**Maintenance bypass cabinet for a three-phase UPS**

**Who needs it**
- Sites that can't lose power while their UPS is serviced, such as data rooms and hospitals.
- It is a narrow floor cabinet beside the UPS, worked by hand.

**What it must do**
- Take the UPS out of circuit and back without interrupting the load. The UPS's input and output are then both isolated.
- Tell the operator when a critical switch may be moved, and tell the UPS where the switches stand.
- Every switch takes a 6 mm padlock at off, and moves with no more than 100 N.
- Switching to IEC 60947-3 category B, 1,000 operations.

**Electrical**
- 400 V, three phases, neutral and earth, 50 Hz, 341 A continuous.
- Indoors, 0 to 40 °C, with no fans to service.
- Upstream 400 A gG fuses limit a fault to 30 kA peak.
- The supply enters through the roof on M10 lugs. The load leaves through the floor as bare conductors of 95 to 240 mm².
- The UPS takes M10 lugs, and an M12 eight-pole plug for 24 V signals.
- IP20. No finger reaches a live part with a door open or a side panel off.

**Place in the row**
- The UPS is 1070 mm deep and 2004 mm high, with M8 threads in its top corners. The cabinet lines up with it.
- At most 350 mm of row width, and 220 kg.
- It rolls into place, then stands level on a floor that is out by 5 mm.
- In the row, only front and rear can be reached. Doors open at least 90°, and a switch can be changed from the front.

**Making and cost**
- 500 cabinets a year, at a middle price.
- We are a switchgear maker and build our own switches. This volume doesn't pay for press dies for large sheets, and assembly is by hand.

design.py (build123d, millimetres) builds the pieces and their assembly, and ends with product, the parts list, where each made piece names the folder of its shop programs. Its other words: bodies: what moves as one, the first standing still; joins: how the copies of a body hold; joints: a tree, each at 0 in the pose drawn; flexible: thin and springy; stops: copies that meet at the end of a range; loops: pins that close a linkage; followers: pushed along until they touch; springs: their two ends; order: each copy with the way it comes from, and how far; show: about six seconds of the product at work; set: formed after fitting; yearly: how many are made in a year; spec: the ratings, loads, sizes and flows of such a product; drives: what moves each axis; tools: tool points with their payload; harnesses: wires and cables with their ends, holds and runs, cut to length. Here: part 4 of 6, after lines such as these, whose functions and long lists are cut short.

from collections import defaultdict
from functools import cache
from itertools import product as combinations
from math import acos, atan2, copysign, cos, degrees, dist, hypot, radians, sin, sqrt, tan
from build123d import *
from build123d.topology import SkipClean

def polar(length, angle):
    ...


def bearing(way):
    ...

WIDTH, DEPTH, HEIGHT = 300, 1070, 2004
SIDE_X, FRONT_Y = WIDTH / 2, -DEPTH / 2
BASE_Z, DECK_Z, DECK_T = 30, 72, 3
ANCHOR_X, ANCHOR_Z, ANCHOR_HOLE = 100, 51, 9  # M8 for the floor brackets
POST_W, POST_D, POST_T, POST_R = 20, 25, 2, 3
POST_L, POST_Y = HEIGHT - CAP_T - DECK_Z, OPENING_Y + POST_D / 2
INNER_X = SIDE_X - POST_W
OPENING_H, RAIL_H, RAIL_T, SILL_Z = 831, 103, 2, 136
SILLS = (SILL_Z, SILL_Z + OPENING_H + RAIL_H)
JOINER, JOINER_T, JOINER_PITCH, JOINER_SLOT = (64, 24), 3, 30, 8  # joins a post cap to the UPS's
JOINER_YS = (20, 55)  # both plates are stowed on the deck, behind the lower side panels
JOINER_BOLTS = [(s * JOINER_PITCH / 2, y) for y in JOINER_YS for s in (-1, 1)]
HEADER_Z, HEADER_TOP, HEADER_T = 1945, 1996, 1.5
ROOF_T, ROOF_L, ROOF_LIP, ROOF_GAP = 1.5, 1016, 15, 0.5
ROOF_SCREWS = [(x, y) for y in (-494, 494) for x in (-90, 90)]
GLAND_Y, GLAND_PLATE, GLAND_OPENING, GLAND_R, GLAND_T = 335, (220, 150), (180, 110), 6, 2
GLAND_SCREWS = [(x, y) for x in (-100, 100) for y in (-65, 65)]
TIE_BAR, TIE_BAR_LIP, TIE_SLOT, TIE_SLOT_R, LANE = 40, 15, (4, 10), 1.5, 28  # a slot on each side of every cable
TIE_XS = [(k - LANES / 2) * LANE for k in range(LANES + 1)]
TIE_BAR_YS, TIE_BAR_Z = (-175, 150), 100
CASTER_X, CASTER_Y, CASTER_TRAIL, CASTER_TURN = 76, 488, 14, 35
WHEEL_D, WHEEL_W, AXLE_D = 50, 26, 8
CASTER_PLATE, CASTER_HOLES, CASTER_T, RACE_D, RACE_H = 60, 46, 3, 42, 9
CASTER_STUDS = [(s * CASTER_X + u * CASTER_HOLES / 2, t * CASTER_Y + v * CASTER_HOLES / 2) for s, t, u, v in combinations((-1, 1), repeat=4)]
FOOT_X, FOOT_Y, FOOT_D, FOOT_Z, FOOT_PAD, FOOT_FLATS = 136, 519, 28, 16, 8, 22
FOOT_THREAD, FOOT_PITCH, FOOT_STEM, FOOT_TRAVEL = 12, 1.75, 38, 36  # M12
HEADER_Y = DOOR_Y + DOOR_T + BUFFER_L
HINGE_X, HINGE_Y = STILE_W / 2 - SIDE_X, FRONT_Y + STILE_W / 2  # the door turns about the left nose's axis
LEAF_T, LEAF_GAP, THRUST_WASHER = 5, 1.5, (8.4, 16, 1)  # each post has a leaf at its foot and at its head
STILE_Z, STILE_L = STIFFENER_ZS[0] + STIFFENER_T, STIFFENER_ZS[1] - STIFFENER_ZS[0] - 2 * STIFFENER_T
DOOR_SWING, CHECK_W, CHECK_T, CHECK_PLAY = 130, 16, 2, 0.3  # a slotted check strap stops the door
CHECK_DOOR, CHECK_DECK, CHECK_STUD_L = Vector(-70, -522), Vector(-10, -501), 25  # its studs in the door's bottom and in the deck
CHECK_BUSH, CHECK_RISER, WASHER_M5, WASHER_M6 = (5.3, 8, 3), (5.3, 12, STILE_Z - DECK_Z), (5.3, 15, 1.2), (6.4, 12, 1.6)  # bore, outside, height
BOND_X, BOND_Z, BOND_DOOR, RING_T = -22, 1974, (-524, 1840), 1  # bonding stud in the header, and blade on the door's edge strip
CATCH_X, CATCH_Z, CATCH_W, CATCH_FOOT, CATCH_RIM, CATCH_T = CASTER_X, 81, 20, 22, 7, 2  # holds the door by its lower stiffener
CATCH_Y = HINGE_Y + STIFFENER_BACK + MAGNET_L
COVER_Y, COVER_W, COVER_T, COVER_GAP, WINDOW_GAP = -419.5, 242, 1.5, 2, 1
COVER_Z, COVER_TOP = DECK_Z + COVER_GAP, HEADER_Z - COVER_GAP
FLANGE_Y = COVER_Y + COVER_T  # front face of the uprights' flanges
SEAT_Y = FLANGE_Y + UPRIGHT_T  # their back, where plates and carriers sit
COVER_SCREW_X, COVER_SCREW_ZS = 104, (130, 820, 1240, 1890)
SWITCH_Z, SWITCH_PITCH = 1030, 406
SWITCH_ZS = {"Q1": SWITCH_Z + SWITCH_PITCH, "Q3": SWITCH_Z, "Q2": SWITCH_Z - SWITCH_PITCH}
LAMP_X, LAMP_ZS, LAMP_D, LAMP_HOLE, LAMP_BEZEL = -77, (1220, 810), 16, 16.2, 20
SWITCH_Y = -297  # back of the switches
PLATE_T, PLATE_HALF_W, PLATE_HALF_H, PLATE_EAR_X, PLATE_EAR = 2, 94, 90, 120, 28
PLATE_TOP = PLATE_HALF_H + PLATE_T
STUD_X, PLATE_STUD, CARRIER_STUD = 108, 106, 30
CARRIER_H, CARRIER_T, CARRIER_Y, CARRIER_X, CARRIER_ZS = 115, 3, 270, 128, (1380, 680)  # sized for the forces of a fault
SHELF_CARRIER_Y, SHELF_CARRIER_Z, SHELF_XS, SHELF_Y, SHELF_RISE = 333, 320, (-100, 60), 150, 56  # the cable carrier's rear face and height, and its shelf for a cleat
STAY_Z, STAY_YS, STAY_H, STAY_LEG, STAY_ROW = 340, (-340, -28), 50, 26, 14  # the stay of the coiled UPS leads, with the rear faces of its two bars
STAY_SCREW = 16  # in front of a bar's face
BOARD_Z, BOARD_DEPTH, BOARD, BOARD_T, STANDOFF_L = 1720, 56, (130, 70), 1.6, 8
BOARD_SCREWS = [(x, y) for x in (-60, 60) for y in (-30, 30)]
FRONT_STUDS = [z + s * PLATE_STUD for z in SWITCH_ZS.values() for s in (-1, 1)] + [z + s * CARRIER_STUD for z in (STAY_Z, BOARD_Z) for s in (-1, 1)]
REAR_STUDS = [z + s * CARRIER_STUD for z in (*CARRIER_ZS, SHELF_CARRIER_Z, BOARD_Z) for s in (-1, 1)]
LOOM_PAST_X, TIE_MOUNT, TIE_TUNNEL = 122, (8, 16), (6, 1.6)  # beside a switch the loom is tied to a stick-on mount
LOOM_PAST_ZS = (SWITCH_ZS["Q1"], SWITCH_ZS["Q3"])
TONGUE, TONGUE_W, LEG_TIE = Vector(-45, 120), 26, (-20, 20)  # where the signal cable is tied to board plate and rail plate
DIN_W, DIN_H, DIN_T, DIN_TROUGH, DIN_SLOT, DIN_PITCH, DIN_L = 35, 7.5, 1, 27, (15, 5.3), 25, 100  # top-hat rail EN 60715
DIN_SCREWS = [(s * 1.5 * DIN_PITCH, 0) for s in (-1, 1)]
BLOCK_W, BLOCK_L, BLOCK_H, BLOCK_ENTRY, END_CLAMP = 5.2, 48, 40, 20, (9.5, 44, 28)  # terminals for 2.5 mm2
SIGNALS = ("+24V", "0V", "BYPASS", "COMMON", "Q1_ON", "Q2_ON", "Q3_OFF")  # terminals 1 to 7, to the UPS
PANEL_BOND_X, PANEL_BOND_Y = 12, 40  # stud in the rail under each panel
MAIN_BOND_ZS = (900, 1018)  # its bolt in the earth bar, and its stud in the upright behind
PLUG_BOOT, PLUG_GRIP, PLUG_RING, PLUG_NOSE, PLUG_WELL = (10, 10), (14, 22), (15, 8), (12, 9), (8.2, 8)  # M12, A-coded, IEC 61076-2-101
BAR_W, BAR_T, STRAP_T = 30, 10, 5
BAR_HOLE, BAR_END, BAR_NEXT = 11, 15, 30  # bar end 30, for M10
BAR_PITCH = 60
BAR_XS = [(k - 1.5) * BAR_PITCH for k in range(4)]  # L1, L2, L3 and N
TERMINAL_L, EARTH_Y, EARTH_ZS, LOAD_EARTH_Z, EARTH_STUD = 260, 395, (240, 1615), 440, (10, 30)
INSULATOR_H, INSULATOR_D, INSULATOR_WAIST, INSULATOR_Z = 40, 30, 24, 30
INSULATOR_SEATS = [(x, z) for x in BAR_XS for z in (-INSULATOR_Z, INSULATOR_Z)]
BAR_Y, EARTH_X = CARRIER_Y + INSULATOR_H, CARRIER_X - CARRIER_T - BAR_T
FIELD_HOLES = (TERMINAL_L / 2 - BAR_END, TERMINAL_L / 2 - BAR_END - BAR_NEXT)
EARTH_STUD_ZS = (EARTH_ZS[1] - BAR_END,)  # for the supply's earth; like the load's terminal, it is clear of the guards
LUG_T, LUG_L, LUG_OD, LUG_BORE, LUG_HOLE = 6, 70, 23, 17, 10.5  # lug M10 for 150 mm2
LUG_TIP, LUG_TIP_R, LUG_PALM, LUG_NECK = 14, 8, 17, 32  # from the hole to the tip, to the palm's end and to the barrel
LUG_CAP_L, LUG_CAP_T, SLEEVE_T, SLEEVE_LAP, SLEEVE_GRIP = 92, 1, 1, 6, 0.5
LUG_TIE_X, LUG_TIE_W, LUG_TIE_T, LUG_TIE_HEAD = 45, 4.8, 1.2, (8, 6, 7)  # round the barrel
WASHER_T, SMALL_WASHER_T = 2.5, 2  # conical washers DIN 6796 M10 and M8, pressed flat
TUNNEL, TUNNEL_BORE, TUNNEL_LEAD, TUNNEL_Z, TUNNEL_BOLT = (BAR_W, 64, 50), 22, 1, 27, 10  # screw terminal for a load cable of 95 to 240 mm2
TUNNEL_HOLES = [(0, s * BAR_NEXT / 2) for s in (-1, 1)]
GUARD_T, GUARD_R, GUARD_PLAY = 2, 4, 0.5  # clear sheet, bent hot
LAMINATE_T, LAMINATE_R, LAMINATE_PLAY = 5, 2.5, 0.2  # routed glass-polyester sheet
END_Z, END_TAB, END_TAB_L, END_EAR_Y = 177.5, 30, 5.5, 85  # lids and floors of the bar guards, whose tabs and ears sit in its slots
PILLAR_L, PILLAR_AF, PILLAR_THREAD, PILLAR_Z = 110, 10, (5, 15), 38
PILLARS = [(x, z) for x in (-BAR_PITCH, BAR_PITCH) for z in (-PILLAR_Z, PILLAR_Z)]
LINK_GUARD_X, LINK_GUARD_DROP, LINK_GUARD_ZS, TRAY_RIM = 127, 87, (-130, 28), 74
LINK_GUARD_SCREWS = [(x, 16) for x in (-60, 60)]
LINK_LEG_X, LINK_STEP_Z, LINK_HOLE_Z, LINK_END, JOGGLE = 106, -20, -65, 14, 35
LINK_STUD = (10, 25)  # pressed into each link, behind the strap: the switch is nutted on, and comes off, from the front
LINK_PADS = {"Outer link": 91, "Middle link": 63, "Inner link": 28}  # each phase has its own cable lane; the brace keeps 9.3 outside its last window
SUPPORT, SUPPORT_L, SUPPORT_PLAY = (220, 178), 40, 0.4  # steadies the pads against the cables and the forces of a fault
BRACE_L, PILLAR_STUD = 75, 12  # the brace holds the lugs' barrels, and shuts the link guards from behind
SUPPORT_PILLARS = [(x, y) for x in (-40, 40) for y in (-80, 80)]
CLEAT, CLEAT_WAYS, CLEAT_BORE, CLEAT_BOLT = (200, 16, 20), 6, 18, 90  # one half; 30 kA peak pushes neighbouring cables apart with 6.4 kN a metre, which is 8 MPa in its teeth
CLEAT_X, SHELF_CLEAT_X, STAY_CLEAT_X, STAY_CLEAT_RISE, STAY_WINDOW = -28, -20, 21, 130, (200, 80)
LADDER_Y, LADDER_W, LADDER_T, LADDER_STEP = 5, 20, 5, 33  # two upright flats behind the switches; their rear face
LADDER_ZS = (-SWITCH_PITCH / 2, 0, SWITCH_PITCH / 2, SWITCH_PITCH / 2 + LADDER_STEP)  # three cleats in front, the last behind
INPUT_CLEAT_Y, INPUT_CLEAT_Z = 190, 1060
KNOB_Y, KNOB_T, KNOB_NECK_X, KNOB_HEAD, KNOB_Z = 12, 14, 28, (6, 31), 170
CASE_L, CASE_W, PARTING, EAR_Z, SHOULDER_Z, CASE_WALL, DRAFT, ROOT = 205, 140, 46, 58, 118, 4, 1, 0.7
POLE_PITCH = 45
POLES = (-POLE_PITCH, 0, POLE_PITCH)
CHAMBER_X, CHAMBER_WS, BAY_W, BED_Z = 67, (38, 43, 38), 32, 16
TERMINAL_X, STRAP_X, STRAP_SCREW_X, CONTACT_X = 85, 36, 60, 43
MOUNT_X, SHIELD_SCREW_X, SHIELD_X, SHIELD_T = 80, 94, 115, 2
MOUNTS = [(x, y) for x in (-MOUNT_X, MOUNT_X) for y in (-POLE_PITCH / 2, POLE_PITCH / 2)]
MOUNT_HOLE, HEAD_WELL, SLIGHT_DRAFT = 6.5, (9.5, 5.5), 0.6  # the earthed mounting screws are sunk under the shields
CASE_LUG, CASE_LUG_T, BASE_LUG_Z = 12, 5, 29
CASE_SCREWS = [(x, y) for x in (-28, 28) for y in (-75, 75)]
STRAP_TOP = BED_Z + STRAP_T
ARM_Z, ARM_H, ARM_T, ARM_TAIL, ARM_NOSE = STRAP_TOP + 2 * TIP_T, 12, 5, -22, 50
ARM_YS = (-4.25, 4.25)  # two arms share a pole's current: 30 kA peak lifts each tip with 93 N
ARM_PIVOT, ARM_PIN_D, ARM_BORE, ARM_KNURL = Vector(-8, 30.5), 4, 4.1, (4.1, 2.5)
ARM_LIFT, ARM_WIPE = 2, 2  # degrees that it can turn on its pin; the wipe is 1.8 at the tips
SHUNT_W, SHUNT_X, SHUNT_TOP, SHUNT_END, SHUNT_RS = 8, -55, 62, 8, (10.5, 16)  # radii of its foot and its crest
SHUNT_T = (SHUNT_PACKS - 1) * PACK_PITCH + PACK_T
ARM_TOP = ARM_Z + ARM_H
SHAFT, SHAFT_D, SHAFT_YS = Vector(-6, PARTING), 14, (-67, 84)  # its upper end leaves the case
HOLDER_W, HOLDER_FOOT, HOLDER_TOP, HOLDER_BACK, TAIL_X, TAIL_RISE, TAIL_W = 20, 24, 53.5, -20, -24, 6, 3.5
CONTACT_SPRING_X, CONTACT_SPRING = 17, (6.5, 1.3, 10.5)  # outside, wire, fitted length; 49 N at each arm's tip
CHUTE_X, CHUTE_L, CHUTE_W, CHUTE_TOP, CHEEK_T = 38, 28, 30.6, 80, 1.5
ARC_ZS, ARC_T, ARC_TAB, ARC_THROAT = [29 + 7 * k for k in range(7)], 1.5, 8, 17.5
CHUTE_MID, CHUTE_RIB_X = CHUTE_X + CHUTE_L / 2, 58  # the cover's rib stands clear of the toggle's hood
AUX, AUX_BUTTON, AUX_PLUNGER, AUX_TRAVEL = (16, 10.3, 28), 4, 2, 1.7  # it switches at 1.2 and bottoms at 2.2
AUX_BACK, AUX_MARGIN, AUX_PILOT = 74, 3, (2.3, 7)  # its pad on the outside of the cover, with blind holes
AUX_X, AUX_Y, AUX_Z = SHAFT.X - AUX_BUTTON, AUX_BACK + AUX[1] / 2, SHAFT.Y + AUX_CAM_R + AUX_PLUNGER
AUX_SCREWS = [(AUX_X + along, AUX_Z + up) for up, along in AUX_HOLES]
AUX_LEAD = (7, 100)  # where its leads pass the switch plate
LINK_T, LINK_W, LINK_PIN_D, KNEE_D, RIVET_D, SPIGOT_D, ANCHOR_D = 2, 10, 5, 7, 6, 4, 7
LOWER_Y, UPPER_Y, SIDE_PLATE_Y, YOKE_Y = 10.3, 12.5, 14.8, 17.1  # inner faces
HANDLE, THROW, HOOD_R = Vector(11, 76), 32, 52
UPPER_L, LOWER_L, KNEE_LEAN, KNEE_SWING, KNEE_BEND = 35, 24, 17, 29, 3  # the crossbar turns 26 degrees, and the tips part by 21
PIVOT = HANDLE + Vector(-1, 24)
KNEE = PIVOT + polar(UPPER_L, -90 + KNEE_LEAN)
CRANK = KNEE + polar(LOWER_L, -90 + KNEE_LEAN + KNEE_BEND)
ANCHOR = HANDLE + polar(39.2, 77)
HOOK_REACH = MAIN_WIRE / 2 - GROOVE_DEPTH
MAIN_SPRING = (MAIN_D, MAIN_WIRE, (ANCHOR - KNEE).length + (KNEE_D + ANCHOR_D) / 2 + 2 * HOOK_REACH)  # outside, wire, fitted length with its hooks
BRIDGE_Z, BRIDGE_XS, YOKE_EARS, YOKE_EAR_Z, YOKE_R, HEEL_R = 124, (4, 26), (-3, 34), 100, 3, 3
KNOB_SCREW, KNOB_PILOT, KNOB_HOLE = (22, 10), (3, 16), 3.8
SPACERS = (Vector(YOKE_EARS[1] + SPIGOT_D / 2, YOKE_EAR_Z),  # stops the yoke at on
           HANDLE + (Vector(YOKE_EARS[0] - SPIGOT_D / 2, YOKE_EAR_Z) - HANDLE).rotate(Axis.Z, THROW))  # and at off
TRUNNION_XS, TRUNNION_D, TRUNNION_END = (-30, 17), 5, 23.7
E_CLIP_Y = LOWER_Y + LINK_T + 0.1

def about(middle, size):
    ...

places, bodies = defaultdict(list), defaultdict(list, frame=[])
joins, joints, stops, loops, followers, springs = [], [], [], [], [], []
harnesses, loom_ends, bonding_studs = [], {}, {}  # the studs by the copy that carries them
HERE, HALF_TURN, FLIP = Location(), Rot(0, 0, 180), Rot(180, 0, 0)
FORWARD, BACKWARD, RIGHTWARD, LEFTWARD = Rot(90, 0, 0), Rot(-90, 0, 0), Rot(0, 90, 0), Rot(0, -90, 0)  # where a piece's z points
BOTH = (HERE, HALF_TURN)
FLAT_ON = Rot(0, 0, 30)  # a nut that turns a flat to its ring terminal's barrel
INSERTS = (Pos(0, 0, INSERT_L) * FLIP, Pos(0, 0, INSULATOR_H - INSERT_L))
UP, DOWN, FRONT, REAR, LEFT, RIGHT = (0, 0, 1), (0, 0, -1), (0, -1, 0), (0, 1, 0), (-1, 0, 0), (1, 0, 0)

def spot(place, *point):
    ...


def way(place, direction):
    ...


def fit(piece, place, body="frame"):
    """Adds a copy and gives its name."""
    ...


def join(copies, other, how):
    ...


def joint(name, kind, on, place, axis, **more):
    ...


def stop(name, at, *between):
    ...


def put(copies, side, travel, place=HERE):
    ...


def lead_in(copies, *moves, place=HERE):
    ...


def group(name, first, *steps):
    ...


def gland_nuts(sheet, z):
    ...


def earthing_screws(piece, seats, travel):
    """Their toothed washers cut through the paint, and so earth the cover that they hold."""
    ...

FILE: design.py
def frame():
    """MIG-welded in a jig, then powder coated as one, with threads, earth points and hinge bores masked."""
    deck = fit("Deck", Pos(0, 0, DECK_Z))
    anchors = join([fit("Weld nut M8", end * Pos(x, FRONT_Y + DECK_T, ANCHOR_Z) * BACKWARD) for end in BOTH for x in (-ANCHOR_X, ANCHOR_X)], deck, "weld")
    stowage = join([fit("Weld nut M8", Pos(x, y, DECK_Z - DECK_T) * FLIP) for x, y in JOINER_BOLTS], deck, "weld")
    catches = join([fit("Catch bracket", end * Pos(CATCH_X, CATCH_Y, DECK_Z)) for end in BOTH], deck, "weld")  # spot-welded
    studs = join([fit("Stud M6", Pos(x, y, DECK_Z) * FLIP) for x, y in CASTER_STUDS], deck, "press")
    checks = join([fit("Check stud", end * Pos(CHECK_DECK) * Pos(0, 0, DECK_Z - DECK_T)) for end in BOTH], deck, "press")
    steps, sides = [{"put": [deck]}, put(studs, UP, 20), put(checks, DOWN, 50), gland_nuts(deck, DECK_Z - DECK_T), put([*anchors, *stowage], DOWN, 40), put(catches, UP, 20)], []
    ties = [fit("Tie bar", Pos(0, y, TIE_BAR_Z)) for y in TIE_BAR_YS]
    ties += [fit("Cleat bar", place) for place in (Pos(0, LADDER_Y, SWITCH_Z) * FORWARD, Pos(0, INPUT_CLEAT_Y, INPUT_CLEAT_Z))]
    flats = join([fit("Ladder flat", Pos(x, LADDER_Y, SWITCH_Z) * FORWARD) for x in about(CLEAT_X, 2 * CLEAT_BOLT)], ties[2], "weld")
    for side in BOTH:
        bottom = fit("Bottom rail", side * Pos(SIDE_X, 0, BASE_Z))
        post_x = SIDE_X - POST_W / 2
        posts = [fit("Post", side * Pos(post_x, y, DECK_Z)) for y in (-POST_Y, POST_Y)]
        caps = [join([fit("Post cap", side * Pos(post_x, y, DECK_Z + POST_L))], post, "weld")[0] for post, y in zip(posts, (-POST_Y, POST_Y))]
        rails = [fit(piece, side * Pos(SIDE_X, 0, z + OPENING_H)) for piece, z in zip(("Side rail", "Top rail"), SILLS)]
        join([bottom, *posts], deck, "weld")
        for post in posts:
            join([bottom, *rails], post, "weld")
        join(ties[:2], bottom, "weld")
        join(ties[2:], rails[0], "weld")
        for rail, z in zip((bottom, rails[0]), SILLS):
            stud = fit("Bonding stud", side * Pos(SIDE_X - PANEL_BOND_X, PANEL_BOND_Y, z) * FLIP)
            bonding_studs[rail] = stud
            steps.append(group(rail, rail, put(join([stud], rail, "press"), UP, 20)))
        steps += [put([f"@{bottom}"], RIGHT, 40, side), put(posts, UP, 100), put(caps, UP, 20), put([f"@{rails[0]}"], RIGHT, 40, side), put(rails[1:], RIGHT, 40, side)]
        if side is HERE:
            steps += [put(ties, LEFT, 320), put(flats, FRONT, 40)]
        sides.append((posts, [bottom, *rails]))
    for k, end in enumerate(BOTH):
        (right_posts, right_rails), (left_posts, left_rails) = sides[k], sides[1 - k]
        right, left = (("Right upright", "Left upright"), ("Rear right upright", "Rear left upright"))[k]
        for s, piece, post, rails in ((1, right, right_posts[0], right_rails), (-1, left, left_posts[1], left_rails)):
            corner = end * Pos(s * FOOT_X, -FOOT_Y, BASE_Z)
            bracket = fit("Corner bracket", corner)
            join([deck, rails[0]], bracket, "weld")
            steps += [group(bracket, bracket, put(join([fit("Weld nut", corner * Pos(0, 0, DECK_T))], bracket, "weld"), UP, 50)), put([f"@{bracket}"], DOWN, 60)]
            upright = fit(piece, end * Pos(s * INNER_X, SEAT_Y, DECK_Z))
            join([deck, post, *rails[1:]], upright, "weld")
            studs = [fit("Stud M6", end * Pos(s * STUD_X, FLANGE_Y, z) * BACKWARD) for z in (FRONT_STUDS, REAR_STUDS)[k]]
            if end is HALF_TURN and s < 0:  # behind the earth bar
                bonding_studs[upright] = fit("Stud M6", end * Pos(-STUD_X, FLANGE_Y, MAIN_BOND_ZS[1]) * BACKWARD)
                studs.append(bonding_studs[upright])
            nuts = [fit("Clinch nut", end * Pos(s * COVER_SCREW_X, SEAT_Y, z) * BACKWARD) for z in COVER_SCREW_ZS]
            steps += [group(upright, upright, put(join(studs, upright, "press"), FRONT, 20, end), put(join(nuts, upright, "press"), REAR, 20, end)),
                      put([f"@{upright}"], UP, HEIGHT)]
        header = fit("Header", end * Pos(0, HEADER_Y, HEADER_Z))
        join([right_posts[0], left_posts[1]], header, "weld")
        nuts = [fit("Clinch nut", end * Pos(x, y, HEADER_TOP - HEADER_T) * FLIP) for x, y in ROOF_SCREWS[:2]]
        stud = join([fit("Bonding stud", end * Pos(BOND_X, HEADER_Y + HEADER_T, BOND_Z) * FORWARD)], header, "press")
        bonding_studs[header] = stud[0]
        steps += [group(header, header, put(stud, REAR, 120, end), lead_in(join(nuts, header, "press"), (0, 0, -10), (0, 120, 0), place=end)), put([f"@{header}"], UP, 80)]
        for x, post in ((-HINGE_X, right_posts[0]), (HINGE_X, left_posts[1])):  # a rod in the jig holds each pair in line
            low, high = (fit("Hinge leaf", end * Pos(x, HINGE_Y, z)) for z in (DECK_Z, HEIGHT - LEAF_T))
            join([deck, post], low, "weld")
            join([high], post.replace("Post", "Post cap"), "weld")
            steps.append(put([low, high], FRONT, 20, end))
    return steps


def running_gear():
    steps, feet, nuts = [], [], []
    for k, corner in enumerate(places["Corner bracket"], 1):
        feet.append(fit("Levelling foot", corner, f"foot {k}"))
        joint(f"foot {k}", "screw", "frame", corner, DOWN, pitch=FOOT_PITCH, range=[0, 360 * FOOT_TRAVEL / FOOT_PITCH], comes_out=True)
        stop(f"foot {k}", 0, feet[-1], f"Corner bracket-{k}")
    for k, (x, y) in enumerate([(x, y) for y in (-CASTER_Y, CASTER_Y) for x in (-CASTER_X, CASTER_X)], 1):
        swivel = Pos(x, y) * Rot(0, 0, CASTER_TURN)
        axle = swivel * Pos(CASTER_TRAIL, 0, WHEEL_D / 2) * BACKWARD
        steps.append(put([fit("Caster plate", Pos(x, y, DECK_Z - DECK_T)), fit("Caster fork", swivel, f"caster {k}"), fit("Caster wheel", axle, f"wheel {k}")], DOWN, 60))
        joint(f"caster {k}", "hinge", "frame", swivel * Pos(0, 0, DECK_Z - DECK_T - RACE_H - 1.5 * CASTER_T), UP)
        joint(f"wheel {k}", "hinge", f"caster {k}", axle, UP)
        nuts += [fit("Nut M6", Pos(u, v, DECK_Z - DECK_T - CASTER_T) * FLIP) for u in about(x, CASTER_HOLES) for v in about(y, CASTER_HOLES)]
    over_wheels = nuts[3::4]
    return [put(feet, DOWN, 60), *steps, put([nut for nut in nuts if nut not in over_wheels], DOWN, 70), lead_in(over_wheels, (0, 0, -11), tuple(polar(WHEEL_W + 2, CASTER_TURN - 90)), (0, 0, -70))]


def gland_plate(z):
    plate = fit("Gland plate", Pos(0, GLAND_Y, z))
    return [plate], earthing_screws("Gland bolt", [Pos(x, GLAND_Y + y, z + GLAND_T) for x, y in GLAND_SCREWS], 20)


def floor_entry():
    plate, bolted = gland_plate(DECK_Z)
    return [lead_in(plate, (0, 0, 100), (WIDTH, 0, 0)), *bolted]


def door_catches():
    steps = []
    for bracket in places["Catch bracket"]:
        seat = bracket * Pos(0, 0, CATCH_Z - DECK_Z) * FORWARD
        steps += [put([fit("Door magnet", seat)], UP, 30, seat), lead_in([fit("Magnet screw", seat * FLIP * Pos(0, 0, CATCH_T))], (0, 0, -12), (0, 40, 0), (0, 0, 80), place=seat)]
    return steps


def joining_kit():
    plates = [fit("Joining plate", Pos(0, y, DECK_Z)) for y in JOINER_YS]
    bolts = [fit("Joining bolt", Pos(x, y, DECK_Z + JOINER_T)) for x, y in JOINER_BOLTS]
    return [lead_in(copies, (0, 0, 100), (WIDTH, 0, 0)) for copies in (plates, bolts)]


def roof():
    top = HEADER_TOP + ROOF_T
    sheet, (plate, bolted) = fit("Roof", Pos(0, 0, top)), gland_plate(top)
    return [group("roof", sheet, gland_nuts(sheet, HEADER_TOP)), put(["@roof"], UP, 40), *earthing_screws("Cover screw", [Pos(x, y, top) for x, y in ROOF_SCREWS], 20),
            put(plate, UP, 20), *bolted]


lugs, lug_steps = {}, {}  # by terminal: the lug's copy and place, and the steps that bring it in
bolt_steps = {}  # by the terminals that share a pad: the steps that bolt it


def bolted_lugs(pad, names, t, before, behind, head=1, onward=()):
    """Sleeved lugs on a pad of thickness t (z out of its face, x along the cable), the second on its back. Each is pushed in endwise, through its brace or floor.
    Bolt, washers and nut come by the moves before and behind the pad; the head lies before (1) or behind (-1)."""
    faces = [pad, pad * Pos(0, 0, -t) * FLIP]
    for k, name in enumerate(names):
        lug = fit("Cable lug", faces[k])
        sleeved = group(lug, lug, put(join([fit("Lug sleeve", faces[k])], lug, "press"), RIGHT, LUG_L, faces[k]))  # shrunk on with heat
        lugs[name], lug_steps[name] = (lug, faces[k]), [sleeved, lead_in([f"@{lug}"], way(pad, (LUG_L + LUG_TIP, 0, 0)), *onward)]
        faces[k] = faces[k] * Pos(0, 0, LUG_T)
    near, far = faces[::head]
    stack = [("Conical washer", near, 20), ("Lug bolt" if t < BAR_T and len(names) == 1 else "Long lug bolt", near * Pos(0, 0, WASHER_T), 51),
             ("Conical washer", far, -18), ("Nut M10", far * Pos(0, 0, WASHER_T), -16)]
    bolt_steps[tuple(names)] = [lead_in([fit(piece, place)], way(pad, (0, 0, lift * head)), *(before if lift * head > 0 else behind)) for piece, place, lift in stack]


def stud_nuts(end, z, spread, t=PLATE_T):
    return put([fit("Nut M6", end * Pos(x, SEAT_Y + t, z + dz) * BACKWARD) for x in (-STUD_X, STUD_X) for dz in (-spread, spread)], REAR, 15, end)


def earth_bolts(faces, grip):
    """Bolts M8 through parallel faces, with washer and nut behind."""
    bolts, backs = [fit("Earth bolt", face) for face in faces], [face * Pos(0, 0, -grip) * FLIP for face in faces]
    return bolts, [put(bolts, UP, 50, faces[0]), put([fit("Washer M8", back) for back in backs], UP, 20, backs[0]),
                   put([fit("Nut M8", back * Pos(0, 0, SMALL_WASHER_T)) for back in backs], UP, 20, backs[0])]


def earthing():
    """The earth bar is bolted to all three carriers, and has a lead of its own to a masked stud in the frame."""
    bar, (low, high) = fit("Earth bar", Plane.YZ.offset(EARTH_X).location * Pos(EARTH_Y, 0)), MAIN_BOND_ZS
    _, fixed = earth_bolts([Pos(CARRIER_X, EARTH_Y, z) * RIGHTWARD for z in (*CARRIER_ZS, SHELF_CARRIER_Z)], CARRIER_T + BAR_T)
    studs = join([fit("Earth stud", Pos(EARTH_X + BAR_T, EARTH_Y, z) * LEFTWARD) for z in EARTH_STUD_ZS], bar, "press")
    bolt, bonded = earth_bolts([Pos(EARTH_X - RING_T, EARTH_Y, low) * LEFTWARD * FLAT_ON], RING_T + BAR_T)
    main_bond(*bolt, bonding_studs["Rear left upright-1"])
    return [group(bar, bar, put(studs, RIGHT, 40)), lead_in([f"@{bar}"], (0, -10, 0), (-60, 0, 0), (0, 200, 0)), *fixed, *bonded,
            lead_in([fit("Nut M6", Pos(STUD_X, -SEAT_Y - RING_T, high) * FORWARD)], (0, -15, 0), (-60, 0, 0), (0, 200, 0))]


def busbars():
    """Input bars on the upper carrier, load bars on the lower; neutral and earth run down over both."""
    steps, seats = [], []
    for z in CARRIER_ZS:
        carrier = fit("Bar carrier", Pos(0, CARRIER_Y, z))
        moulded, washers, screws = [], [], []
        for x, dz in INSULATOR_SEATS:
            foot = Pos(x, CARRIER_Y, z + dz) * BACKWARD
            insulator = fit("Insulator", foot)
            inserts = join([fit("Insulator insert", foot * place) for place in INSERTS], insulator, "overmould")
            steps.append(group(insulator, insulator, put(inserts[:1], FRONT, 20), put(inserts[1:], REAR, 20)))
            moulded.append(lead_in([f"@{insulator}"], (0, 50, 0), (0, 0, CARRIER_H)))
            washers.append(fit("Washer M8", foot * FLIP * Pos(0, 0, CARRIER_T)))
            screws.append(fit("Insulator bolt", foot * FLIP * Pos(0, 0, CARRIER_T + SMALL_WASHER_T)))
            seats.append(foot * Pos(0, 0, INSULATOR_H + BAR_T))
        steps += [group(carrier, carrier, *moulded, put(washers, FRONT, 10), put(screws, FRONT, 20)),
                  lead_in([f"@{carrier}"], (0, -20, 0), (WIDTH, 0, 0)), stud_nuts(HALF_TURN, z, CARRIER_STUD, CARRIER_T)]
    steps += [lead_in([fit("Cable carrier", Pos(0, SHELF_CARRIER_Y, SHELF_CARRIER_Z))], (0, -20, 0), (WIDTH, 0, 0)),
              stud_nuts(HALF_TURN, SHELF_CARRIER_Z, CARRIER_STUD, CARRIER_T), *earthing()]
    bars = [fit("Terminal bar", Pos(x, BAR_Y + BAR_T, z) * FORWARD) for z in CARRIER_ZS for x in BAR_XS[:3]]
    neutral = fit("Neutral bar", Pos(BAR_XS[3], BAR_Y + BAR_T, 0) * FORWARD)
    sleeve = join([fit("Bar sleeve", Pos(BAR_XS[3], BAR_Y + BAR_T / 2))], neutral, "press")  # shrunk on with heat
    steps += [group(neutral, neutral, put(sleeve, UP, 700)), lead_in([*bars, f"@{neutral}"], (0, 20, 0), (0, 0, HEIGHT)), put([fit("Washer M8", seat) for seat in seats], REAR, 10),
              lead_in([fit("Bar bolt", seat * Pos(0, 0, SMALL_WASHER_T)) for seat in seats], (0, 30, 0), (0, 0, CARRIER_H), (-WIDTH, 0, 0))]
    feet = {f"{name} L{k}": (x, z) for name, z in zip(("input", "load"), CARRIER_ZS) for k, x in enumerate(BAR_XS[:3], 1)} | {"N": (BAR_XS[3], CARRIER_ZS[1])}
    for name, (x, z) in feet.items():
        bolted_lugs(Plane((x, BAR_Y, z - FIELD_HOLES[0]), DOWN, FRONT).location, [name], BAR_T, [(0, -100, 0)], [(0, 20, 0)], head=-1)
    bolted_lugs(Plane((EARTH_X, EARTH_Y, EARTH_ZS[0] + BAR_END), DOWN, LEFT).location, ["PE"], BAR_T, [(-60, 0, 0)], [(60, 0, 0)], onward=[(-60, 0, 0), (0, 200, 0)])
    return steps


def field_terminals():
    """The supply's lugs are bolted from the rear into nut plates; the load's cables come up, behind the bars, into screw terminals. The supply's earth goes on a stud and the load's into a fifth terminal, which both face inward."""
    supply, load = (z + sum(FIELD_HOLES) / 2 for z in CARRIER_ZS)
    plates, seats = [Pos(x, BAR_Y, supply) * FORWARD for x in BAR_XS], [Pos(x, BAR_Y + BAR_T, load) * BACKWARD for x in BAR_XS]
    pads, backs = ([seat * Pos(x, y, -BAR_T) * FLIP for seat in row for x, y in TUNNEL_HOLES] for row in (plates, seats))
    earths = [Pos(EARTH_X, EARTH_Y, z) * LEFTWARD for z in EARTH_STUD_ZS]
    load_earth = Plane((EARTH_X, EARTH_Y, LOAD_EARTH_Z), REAR, LEFT).location
    earth_backs = [load_earth * Pos(x, y, -BAR_T) * FLIP for x, y in TUNNEL_HOLES]
    return [put([fit("Nut plate", plate) for plate in plates], FRONT, 60), put([fit("Conical washer", pad) for pad in pads], REAR, 60),
            put([fit("Lug bolt", pad * Pos(0, 0, WASHER_T)) for pad in pads], REAR, 60),
            put([fit("Conical washer", pad) for pad in earths], LEFT, 40), put([fit("Nut M10", pad * Pos(0, 0, WASHER_T)) for pad in earths], LEFT, 40),
            lead_in([fit("Screw terminal", seat) for seat in seats], (0, 5, 0), (0, 0, 80), (-WIDTH, 0, 0)),
            put([fit("Conical washer", back) for back in backs], FRONT, 60), put([fit("Tunnel bolt", back * Pos(0, 0, WASHER_T)) for back in backs], FRONT, 60),
            put([fit("Clamping screw", seat * Pos(x, y, TUNNEL[2])) for seat in seats for x, y in TUNNEL_HOLES], REAR, 30),
            lead_in([fit("Screw terminal", load_earth)], (-40, 0, 0), (0, 200, 0)),
            put([fit("Conical washer", back) for back in earth_backs], RIGHT, 60), put([fit("Tunnel bolt", back * Pos(0, 0, WASHER_T)) for back in earth_backs], RIGHT, 60),
            put([fit("Clamping screw", load_earth * Pos(x, y, TUNNEL[2])) for x, y in TUNNEL_HOLES], LEFT, 30)]


def guard_ends(end, z):
    return put([fit(f"{name} {end}", carrier * Pos(0, 0, z - LAMINATE_T / 2)) for carrier, name in zip(places["Bar carrier"], ("Supply", "Load"))], LEFT, WIDTH)


def guards():
    """A floor hangs on its leads until the bar guard takes its tabs."""
    steps = [guard_ends("lid", END_Z)]
    for carrier, cover in zip(places["Bar carrier"], ("Supply cover", "Terminal cover")):
        feet, clear = [carrier * Pos(x, 0, z) * BACKWARD for x, z in PILLARS], GUARD_T + GUARD_PLAY
        steps += [lead_in([fit("Bar guard", carrier)], (0, -PILLAR_L - 20, 0), (WIDTH, 0, 0)),
                  put([fit("Pillar screw", foot * FLIP * Pos(0, 0, CARRIER_T + GUARD_T)) for foot in feet], FRONT, 20),
                  put([fit("Pillar", foot) for foot in feet], REAR, 280),
                  *(lead_in([fit(cover, carrier * Pos(x, PILLAR_L, 0) * BACKWARD)], (0, clear, clear), (-x * 2 / 3, 0, 0), (0, 200, 0)) for x in (BAR_PITCH, -BAR_PITCH)),
                  put([fit("Guard screw", foot * Pos(0, 0, PILLAR_L + GUARD_T)) for foot in feet], REAR, 20)]
    for plate in places["Switch plate"]:
        steps += [lead_in([fit("Link guard", plate)], (0, 0, PLATE_TOP + LINK_GUARD_DROP + 5), (WIDTH, 0, 0)),
                  lead_in([fit("Link tray", plate * HALF_TURN)], (0, 0, TRAY_RIM - PLATE_TOP - GUARD_PLAY), (WIDTH, 0, 0)),
                  *(put([fit("Cover screw", plate * end * Pos(x, PLATE_TOP + GUARD_T, z) * BACKWARD) for x, z in LINK_GUARD_SCREWS], REAR, 20, plate * end) for end in BOTH)]
    return steps


def mechanism(q, at):
    """Spring and toggle links between two side plates, and the handle astride them. The spring pulls the knee toward the handle's top."""
    handle, upper, lower = f"{q} handle", f"{q} upper link", f"{q} lower link"

    def on(point, y=0):
        return at * Pos(point.X, y, point.Y)

    steps, plates, cheeks, uppers, lowers = [], [], [], [], []
    for s, outward, inward in ((-1, FORWARD, BACKWARD), (1, BACKWARD, FORWARD)):
        plate = fit("Side plate", at * Pos(0, s * (SIDE_PLATE_Y + LINK_T / 2)))
        link = fit("Upper link", on(PIVOT, s * (UPPER_Y + LINK_T / 2)) * Rot(0, -bearing(KNEE - PIVOT), 0), upper)
        rivet = join([fit("Pivot rivet", on(PIVOT, s * SIDE_PLATE_Y) * inward)], plate, "stake")
        trunnions = join([fit("Trunnion", at * Pos(x, s * (SIDE_PLATE_Y + LINK_T), PARTING) * outward) for x in TRUNNION_XS], plate, "press")
        stud = join([fit("Pivot rivet", on(HANDLE, s * (SIDE_PLATE_Y + LINK_T)) * outward)], plate, "stake")  # both rivets are spun over on the loose plate
        steps.append(group(plate, plate, put(stud, (0, s, 0), 10, at), put([link], (0, -s, 0), 10, at), put(rivet, (0, -s, 0), 10, at), put(trunnions, (0, s, 0), 10, at)))
        plates.append(plate)
        uppers.append(link)
        cheeks.append(f"@{plate}")
        lowers.append(fit("Lower link", on(KNEE, s * (LOWER_Y + LINK_T / 2)) * Rot(0, -bearing(CRANK - KNEE), 0), lower))
    spacers = [fit("Spacer", on(point) * FORWARD) for point in SPACERS]
    for plate in plates:
        join(spacers, plate, "press")
    knee = fit("Knee pin", on(KNEE) * FORWARD, upper)
    join(uppers, knee, "press")
    yoke, toggle = fit("Yoke", at, handle), fit("Toggle", at, handle)
    screw = fit("Toggle screw", at * Pos(*KNOB_SCREW, BRIDGE_Z - LINK_T) * FLIP, handle)
    anchor = join([fit("Anchor pin", on(ANCHOR) * FORWARD, handle)], yoke, "press")
    pull = (ANCHOR - KNEE).normalized()
    hook = on(KNEE - pull * (KNEE_D / 2 + HOOK_REACH)) * Rot(0, 90 - bearing(pull), 0)
    spring = fit("Main spring", hook)
    springs.append({"copy": spring, "from": [upper, spot(hook)], "to": [handle, spot(hook, 0, 0, MAIN_SPRING[2])]})
    stop(handle, 0, yoke, spacers[0])
    stop(handle, THROW, yoke, spacers[1])
    stop(upper, 0, knee, plates[0])
    stop(upper, KNEE_SWING, knee, plates[0])
    stacked = [put(copies, REAR, 45, at) for copies in (spacers, lowers[:1], [knee], [spring], lowers[1:], cheeks[1:])]
    swung_in = {**lead_in([f"@{handle}"], (1.4, 0, 8), (38, 0, 62), place=at), "turn": {"at": spot(on(HANDLE)), "axis": way(at, FRONT), "angle": 20}}
    return [*steps, group(handle, yoke, put([toggle], UP, 20, at), put([screw], DOWN, 60, at)),
            group(f"{q} mechanism", cheeks[0], *stacked, swung_in, put(anchor, REAR, 50, at))]


def moving_contact(body, contacts, pole, crossbar, load, fixed):
    """One arm, with its tip and shunt. It turns on its pin, so that its own spring presses the tips together."""
    arm, foils = fit("Contact arm", pole, body), fit("Shunt foils", pole)
    tip = join([fit("Contact tip", pole * Pos(CONTACT_X, 0, ARM_Z) * FLIP, body)], arm, "solder")  # silver-brazed between electrodes
    foot, tail = pole * Pos(-STRAP_X, 0, STRAP_TOP), pole * Pos(ARM_TAIL, 0, ARM_TOP) * LEFTWARD
    shunt = [foils, *join([fit("Shunt end", foot)], load, "weld"), *join([fit("Shunt end", tail, body)], arm, "weld")]  # resistance welded
    springs.append({"copy": foils, "from": ["frame", spot(foot, -SHUNT_END, 0, SHUNT_T / 2)], "to": [body, spot(tail, 0, 0, SHUNT_T / 2)]})  # it only bends, and does no work
    seat = pole * Pos(CONTACT_SPRING_X, 0, ARM_TOP)
    spring = fit("Contact spring", seat, contacts)
    springs.append({"copy": spring, "from": [body, spot(seat)], "to": [contacts, spot(seat, 0, 0, CONTACT_SPRING[2])]})
    joint(body, "hinge", contacts, pole * Pos(ARM_PIVOT.X, 0, ARM_PIVOT.Y), REAR, range=[-ARM_LIFT, ARM_WIPE])
    stop(body, ARM_WIPE, arm, crossbar)
    followers.append({"joint": body, "between": [*tip, fixed], "toward": 1})
    return arm, spring, group(arm, arm, put(tip, DOWN, 10, pole), put(shunt, LEFT, 10, pole))


def switch_seat(q, at, brace, turn):
    """The plate with its six studded links, their support and the lugs' brace, built on the bench. It stays when a switch is changed."""
    plate, ends, steps, links = fit("Switch plate", at), [at * end for end in BOTH], [], []
    for end in ends:
        row = [fit(piece, end * Pos(0, y)) for piece, y in zip(LINK_PADS, POLES)]
        steps += [group(link, link, put(join([fit("Link stud", end * Pos(TERMINAL_X, y, BED_Z - STRAP_T))], link, "press"), DOWN, LINK_STUD[1] + 1, at)) for link, y in zip(row, POLES)]
        links.append(put([f"@{link}" for link in row], RIGHT, 100, end))
    feet, back = [at * Pos(x, y, -PLATE_T) * FLIP for x, y in SUPPORT_PILLARS], SUPPORT_L + BRACE_L + 2 * LAMINATE_T
    lift = SILLS[1] - SWITCH_Z + PLATE_HALF_H + PLATE_EAR + 6 if q == "Q3" else 1  # Q3's passes between the side rail and Q1
    return plate, [
        *steps,
        group(plate, plate, put(join([fit("Clinch nut", at * Pos(x, y, -PLATE_T) * FLIP) for x, y in MOUNTS], plate, "press"), DOWN, 10, at),
              *(put(join([fit("Clinch nut", end * Pos(x, PLATE_HALF_H, z) * FORWARD) for x, z in LINK_GUARD_SCREWS], plate, "press"), FRONT, 10, end) for end in ends),
              put(join([fit("Grommet", at * Pos(AUX_LEAD[0], PLATE_HALF_H, AUX_LEAD[1]) * BACKWARD)], plate, "snap"), REAR, 15, at),
              put([fit("Guard screw", at * Pos(x, y)) for x, y in SUPPORT_PILLARS], UP, KNOB_Z, at), *links, put([fit("Short pillar", foot) for foot in feet], DOWN, 90, at),
              put([fit("Link support", at * Pos(0, 0, -PLATE_T - SUPPORT_L - LAMINATE_T))], DOWN, 50, at),
              put([fit("Brace pillar", foot * Pos(0, 0, SUPPORT_L + LAMINATE_T)) for foot in feet], DOWN, 50, at),
              put([fit(brace, at * turn * Pos(0, 0, -PLATE_T - back))], DOWN, 40, at), put([fit("Pillar screw", foot * Pos(0, 0, back)) for foot in feet], DOWN, 30, at)),
        lead_in([f"@{plate}"], (0, 60, 0), (0, 0, lift), (WIDTH, 0, 0)), stud_nuts(HERE, SWITCH_ZS[q], PLATE_STUD)]

def switch(q, right_lugs, left_lugs):
    """A three-pole 400 A switch, built on the bench and set on its links' studs from the front; the lugs are named for each end."""
    at, contacts = Pos(0, SWITCH_Y, SWITCH_ZS[q]) * FORWARD, f"{q} contacts"
    base, crossbar = fit("Switch base", at), fit("Crossbar", at, contacts)
    steps = mechanism(q, at)
    joint(contacts, "hinge", "frame", at * Pos(SHAFT.X, 0, SHAFT.Y), FRONT)
    lines, strap_screws, arms, coils, pins, chutes = [], [], [], [], [], []
    for k, y in enumerate(POLES, 1):
        pole = at * Pos(0, y)
        line, load = (fit("Strap", pole * end * Pos(0, 0, BED_Z)) for end in BOTH)
        strap_screws += [fit("Strap screw", pole * end * Pos(STRAP_SCREW_X, 0, STRAP_TOP)) for end in BOTH]
        fixed = join([fit("Contact tip", pole * Pos(CONTACT_X, dy, STRAP_TOP)) for dy in ARM_YS], line, "solder")  # silver-brazed between electrodes
        pair, pressers, welded = zip(*(moving_contact(f"{q} arm {k}{name}", contacts, pole * Pos(0, dy), crossbar, load, tip) for name, dy, tip in zip("ab", ARM_YS, fixed)))
        steps += [group(line, line, put(fixed, UP, 10, at)), *welded, group(load, load, put([f"@{arm}" for arm in pair], UP, 10, at))]
        lines.append(put([f"@{line}"], UP, 50, at))
        arms.append(put([f"@{load}"], DOWN, 50, at))
        coils += pressers
        pins += join([fit("Arm pin", pole * Pos(ARM_PIVOT.X, HOLDER_W / 2, ARM_PIVOT.Y) * FORWARD, contacts)], crossbar, "press")
        cheeks = [fit("Chute cheek", pole * Pos(CHUTE_MID, dy)) for dy in about(0, CHUTE_W + CHEEK_T)]
        splitters = [fit("Arc plate", pole * Pos(CHUTE_MID, 0, z)) for z in ARC_ZS]
        for cheek in cheeks:
            join(splitters, cheek, "stake")
        steps.append(group(cheeks[0], cheeks[0], put(splitters, REAR, 10, at), put(cheeks[1:], REAR, 10, at)))
        chutes.append(put([f"@{cheeks[0]}"], UP, 150, at))
    barriers = [fit("Arc barrier", at * Pos(0, y)) for y in POLES]
    cores = join([fit("Pole core", at * Pos(0, y)) for y in POLES], base, "glue")  # set in their seats with epoxy
    crank = fit("Crank pin", at * Pos(CRANK.X, 0, CRANK.Y) * FORWARD, contacts)
    clips = [fit("Crank clip", at * Pos(CRANK.X, 0, CRANK.Y) * side * Pos(0, 0, E_CLIP_Y) * HALF_TURN, contacts) for side in (FORWARD, BACKWARD)]
    cover, button = fit("Switch cover", at), at * Pos(SHAFT.X, AUX_Y, AUX_Z - AUX_PLUNGER)
    aux = [fit("Auxiliary switch", at * Plane((AUX_X, AUX_Y, AUX_Z), UP, RIGHT).location), fit("Auxiliary plunger", button, f"{q} auxiliary")]
    aux_screws = [fit("Auxiliary screw", at * Pos(x, AUX_BACK + AUX[1], z) * BACKWARD) for x, z in AUX_SCREWS]

    # The handle moves first; past dead centre the spring throws the links, and only its last degrees come after them
    joint(f"{q} handle", "hinge", "frame", at * Pos(HANDLE.X, 0, HANDLE.Y), FRONT, range=[0, THROW], after={f"{q} upper link": KNEE_SWING})
    joint(f"{q} upper link", "hinge", "frame", at * Pos(PIVOT.X, 0, PIVOT.Y), REAR, range=[0, KNEE_SWING])
    joint(f"{q} lower link", "hinge", contacts, at * Pos(CRANK.X, 0, CRANK.Y), FRONT)
    joint(f"{q} auxiliary", "slide", "frame", button, DOWN, range=[0, AUX_TRAVEL])
    loops.append({"between": [f"{q} lower link", f"{q} upper link"], "at": spot(at, KNEE.X, 0, KNEE.Y), "axis": way(at, FRONT)})
    followers.append({"joint": f"{q} auxiliary", "between": [aux[1], crossbar], "toward": 1})

    ends = [at * end for end in BOTH]
    terminals = [end * Pos(TERMINAL_X, y, STRAP_TOP) for end in ends for y in POLES]
    plate, seated = switch_seat(q, at, "Bypass brace" if len(left_lugs) == len(right_lugs) else "Lug brace", HALF_TURN if len(left_lugs) > 1 else HERE)
    auxiliary_lead(q, aux[0], plate)
    steps += [
        group(contacts, crossbar, put(coils, DOWN, 40, at), *arms, lead_in(pins, (0, POLE_PITCH / 2, 0), (0, 0, -40), place=at),
              put([f"@{q} mechanism"], UP, 60, at), put([crank], REAR, 90, at), put(clips, RIGHT, 30, at)),
        group(q, base, put(cores, UP, 50, at), *lines, put(strap_screws[::2], UP, 50, at), *chutes,
              put([f"@{contacts}", barriers[1]], UP, 80, at),  # the middle barrier hangs over its arms
              put(strap_screws[1::2], UP, KNOB_Z, at), put(barriers[::2], UP, KNOB_Z, at),
              put([cover], UP, KNOB_Z, at), put([fit("Case screw", at * Pos(x, y, PARTING + CASE_LUG_T)) for x, y in CASE_SCREWS], UP, 110, at),
              put(aux, UP, 60, at), put(aux_screws, REAR, 45, at)),
        *seated, put([f"@{q}"], FRONT, SWITCH_Y - FRONT_Y + 10), put([fit("Switch screw", at * Pos(x, y, EAR_Z - HEAD_WELL[1])) for x, y in MOUNTS], FRONT, 110),
        put([fit("Conical washer", terminal) for terminal in terminals], FRONT, 110), put([fit("Nut M10", terminal * Pos(0, 0, WASHER_T)) for terminal in terminals], FRONT, 110),
        lead_in([fit("Terminal shield", end) for end in ends], (0, -130, 0), (0, 0, 150), (0, -120, 0)),
        put([fit("Shield screw", end * Pos(SHIELD_SCREW_X, y, EAR_Z + SHIELD_T)) for end in ends for y in about(0, POLE_PITCH)], FRONT, 40),
        lead_in(join([fit("Fascia", at)], cover, "snap"), (0, 0, 4), (1, 0, 3), (3, 0, 0), (0, 0, 60), place=at)]
    for (s, end, names), (x, y) in combinations(((1, ends[0], right_lugs), (-1, ends[1], left_lugs)), zip(LINK_PADS.values(), POLES)):  # L1 is the top pole
        side = copysign(1, y)  # the bolts come in from above and below, between the pillars
        inward, out = way(end, (48 - x - 12 * side, 0, 0)), way(end, (0, side * (PLATE_TOP + BAR_END) - y, 0))
        bolted_lugs(end * Plane((x - STRAP_T / 2, y, LINK_HOLE_Z), DOWN, LEFT).location, [f"{q} {name} L{2 - s * y // POLE_PITCH}" for name in names], STRAP_T, [inward, out], [out])
    return steps


def coil_stay():
    """Two arms and two slotted bars, to which the UPS leads are tied."""
    middle = Pos(0, SEAT_Y, STAY_Z)
    arms, steps, bars = [fit("Stay arm", middle * Rot(0, turn, 0)) for turn in (0, 180)], [], []
    seats = [[Pos(0, y - STAY_SCREW, STAY_Z + z) * side * Pos(0, 0, CARRIER_X) for y in STAY_YS for z in (-STAY_ROW, STAY_ROW)] for side in (RIGHTWARD, LEFTWARD)]
    for k, (piece, y) in enumerate(zip(("Stay bar", "Cleat stay"), STAY_YS)):
        bar = fit(piece, Pos(0, y, STAY_Z))
        nuts = [join([fit("Clinch nut", seat * FLIP * Pos(0, 0, 2 * PLATE_T)) for seat in side[2 * k:2 * k + 2]], bar, "press") for side in seats]
        steps.append(group(bar, bar, put(nuts[0], LEFT, 10), put(nuts[1], RIGHT, 10)))
        bars.append(f"@{bar}")
    screws = [put([fit("Cover screw", seat) for seat in side], UP, 20, side[0]) for side in seats]
    return [*steps, group("coil stay", arms[0], put(bars, LEFT, 20), put(arms[1:], LEFT, 50), *screws),
            lead_in(["@coil stay"], (0, 20, 0), (WIDTH, 0, 0)), stud_nuts(HERE, STAY_Z, CARRIER_STUD)]


cleats = {}  # by name: a half's copy, and the place of the face between the halves


def cleat(name, seat, grip):
    """Two halves, bolted to steel as thick as grip; the seat's z points out of it, and its y along the cables."""
    split, bolt_xs = seat * Pos(0, 0, CLEAT[2]), (-CLEAT_BOLT, CLEAT_BOLT)
    halves, heads = [fit("Cleat", split * turn) for turn in (FLIP, HERE)], [split * Pos(x, 0, CLEAT[2]) for x in bolt_xs]
    cleats[name] = halves[1], split
    return [put(halves[:1], UP, 30, seat), put(halves[1:], UP, 30, seat), put([fit("Washer M6", head) for head in heads], UP, 20, seat),
            put([fit("Cleat bolt", head * Pos(0, 0, WASHER_M6[2])) for head in heads], UP, 65, seat),
            put([fit("Nut M6", seat * Pos(x, 0, -grip) * FLIP) for x in bolt_xs], DOWN, 100, seat)]


def cable_cleats():
    """The three phases of each circuit are gripped together, at most 450 from their lugs or their last cleat. Gives the steps before the cables are laid, and those after."""
    *fronts, back = [Pos(CLEAT_X, LADDER_Y, SWITCH_Z + z) for z in LADDER_ZS]
    seats = [(name, at * FORWARD * Pos(0, 0, LADDER_T), LADDER_T + RAIL_T * (name == "middle")) for name, at in zip(("lower", "middle", "upper"), fronts)]
    seats += [("back", back * BACKWARD, LADDER_T), ("input", Pos(CLEAT_X, INPUT_CLEAT_Y, INPUT_CLEAT_Z), RAIL_T),
              ("load", Pos(SHELF_CLEAT_X, SHELF_Y, SHELF_CARRIER_Z + SHELF_RISE), CARRIER_T),
              ("stay", Pos(STAY_CLEAT_X, STAY_YS[1], STAY_Z + STAY_CLEAT_RISE) * BACKWARD, PLATE_T)]
    steps = [cleat(*seat) for seat in seats]
    return [first for first, *_ in steps], [step for _, *closing in steps for step in closing]


def lead_ends():
    """The lugs for the UPS's terminals are crimped on, capped, and tied inside the coil until it is installed."""
    for lane, x in enumerate(TIE_XS[:-1]):
        barrel = (x + LANE / 2, STAY_YS[1] - PLATE_T - LUG_CAP_T - BAR_W / 2, STAY_Z - STAY_ROW)
        place = Plane(barrel, UP, RIGHT).location * Pos(-LUG_TIE_X, 0, -LUG_OD / 2)
        lug, cap, strap = (fit(piece, place) for piece in ("Cable lug", "Lug cap", "Cable tie"))
        lugs[f"lane {lane}"] = lug, place
        join([strap], cap, "tie")
        join([strap], "Cleat stay-1", "tie")
        lug_steps[f"lane {lane}"] = [group(lug, lug, put(join([cap], lug, "press"), LEFT, LUG_CAP_L + 5, place)),
                                     lead_in([f"@{lug}"], (0, -50, 0), (0, 0, -LUG_L), (WIDTH, 0, 0)), {"put": [strap], "in_place": "tied"}]


def controls():
    at = Pos(0, SEAT_Y + BOARD_DEPTH, BOARD_Z) * FORWARD
    plate, top = fit("Board plate", at), STANDOFF_L - PLATE_T
    standoffs = join([fit("Standoff", at * Pos(x, y, -PLATE_T)) for x, y in BOARD_SCREWS], plate, "press")
    screws = [fit("Board screw", at * Pos(x, y, top + BOARD_T)) for x, y in BOARD_SCREWS]
    mounts = join([fit("Tie mount", Pos(-LOOM_PAST_X, SEAT_Y, z) * BACKWARD) for z in LOOM_PAST_ZS], "Left upright-1", "glue")
    return [put(mounts, REAR, 20), group("controls", plate, put(standoffs, REAR, 15), put([fit("Interface board", at * Pos(0, 0, top))], FRONT, 50), put(screws, FRONT, 50)),
            lead_in(["@controls"], (0, 20, 0), (WIDTH, 0, 0)), stud_nuts(HERE, BOARD_Z, CARRIER_STUD)]


def parked_plug():
    """The signal lead's plug is tied to the board plate until the installer leads it into the UPS."""
    grip = places["Board plate"][0] * Pos(PLATE_HALF_W - PLATE_T + PLUG_GRIP[0] / 2, *LEG_TIE) * FORWARD
    plug, strap = (fit(piece, grip * Pos(0, 0, -PLUG_BOOT[1] - PLUG_GRIP[1] / 2)) for piece in ("Signal plug", "Plug tie"))
    for held in (plug, "Board plate-1"):
        join([strap], held, "tie")
    return [put([plug], RIGHT, 80), {"put": [strap], "in_place": "tied"}]


def signal_terminals():
    """The UPS's signal lead meets the cabinet's own wiring here, behind the rear cover."""
    at = HALF_TURN * Pos(0, SEAT_Y + BOARD_DEPTH, BOARD_Z) * FORWARD
    plate, rail, row = fit("Rail plate", at), fit("DIN rail", at), len(SIGNALS) * BLOCK_W
    nuts = join([fit("Clinch nut", at * Pos(x, y, -PLATE_T) * FLIP) for x, y in DIN_SCREWS], plate, "press")
    screws = [fit("Cover screw", at * Pos(x, y, DIN_T)) for x, y in DIN_SCREWS]
    blocks = [fit("Terminal block", at * Pos((k + 0.5) * BLOCK_W - row / 2, 0, DIN_H)) for k in range(len(SIGNALS))]
    first, last = join([fit("End clamp", at * Pos(x, 0, DIN_H)) for x in about(0, row + END_CLAMP[0])], rail, "clamp")
    slid_on = [lead_in([copy], (DIN_L / 2 + END_CLAMP[0] + row / 2 - (k - 1) * BLOCK_W, 0, 0), (0, 0, 70), place=at) for k, copy in enumerate((first, *blocks, last))]
    return [group("signal terminals", plate, put(nuts, FRONT, 10), put([rail], REAR, 70), put(screws, REAR, 70), *slid_on),
            lead_in(["@signal terminals"], (0, -20, 0), (WIDTH, 0, 0)), stud_nuts(HALF_TURN, BOARD_Z, CARRIER_STUD)]


def inner_covers():
    at = Pos(0, FLANGE_Y, 0) * FORWARD
    front, rear = fit("Front cover", at), fit("Rear cover", HALF_TURN * at)
    lamps = [fit("Lamp", at * Pos(LAMP_X, z, COVER_T)) for z in LAMP_ZS]
    nuts = [fit("Lamp nut", at * Pos(LAMP_X, z) * FLIP) for z in LAMP_ZS]
    seats = [at * Pos(x, z, COVER_T) for x in (-COVER_SCREW_X, COVER_SCREW_X) for z in COVER_SCREW_ZS]
    screws = [step for end in BOTH for step in earthing_screws("Cover screw", [end * seat for seat in seats], 130)]
    tilted_in = [{**lead_in([cover], (0, 0, 25), (0, -160, 0), place=end), "turn": {"at": spot(end, 0, FLANGE_Y, COVER_Z), "axis": way(end, RIGHT), "angle": 4}}
                 for cover, end in zip(("@front cover", rear), BOTH)]
    return [group("front cover", front, put(lamps, FRONT, 50), put(nuts, REAR, 40)), *tilted_in, *screws]


def door_check(name, end):
    """A slotted strap between two bushes takes the open door's pull. It is bolted on, and off, with the door open."""
    body, check = f"{name} door", f"{name} check"
    eye, post = end * Pos(CHECK_DOOR) * Pos(0, 0, STILE_Z), end * Pos(CHECK_DECK) * Pos(0, 0, DECK_Z + CHECK_RISER[2])
    riser = fit("Check riser", post * Pos(0, 0, -CHECK_RISER[2]))
    stack = (("Check bush", 0), ("Washer M5", CHECK_BUSH[2]), ("Nut M5", CHECK_BUSH[2] + WASHER_M5[2]))
    bushes, washers, nuts = ([fit(piece, eye * Pos(0, 0, z), body), fit(piece, post * Pos(0, 0, z))] for piece, z in stack)
    place = eye * Rot(0, 0, bearing(CHECK_DECK - CHECK_DOOR))
    strap = fit("Check strap", place, check)
    joint(check, "hinge", body, eye * Pos(0, 0, CHECK_T / 2), UP)
    loops.append({"between": [check, "frame"], "type": "slot", "at": spot(post, 0, 0, CHECK_T / 2), "axis": UP, "along": way(place, RIGHT)})
    stop(body, DOOR_SWING, strap, bushes[1])
    return [put(copies, UP, 25) for copies in ([riser], bushes, [strap], washers, nuts)]
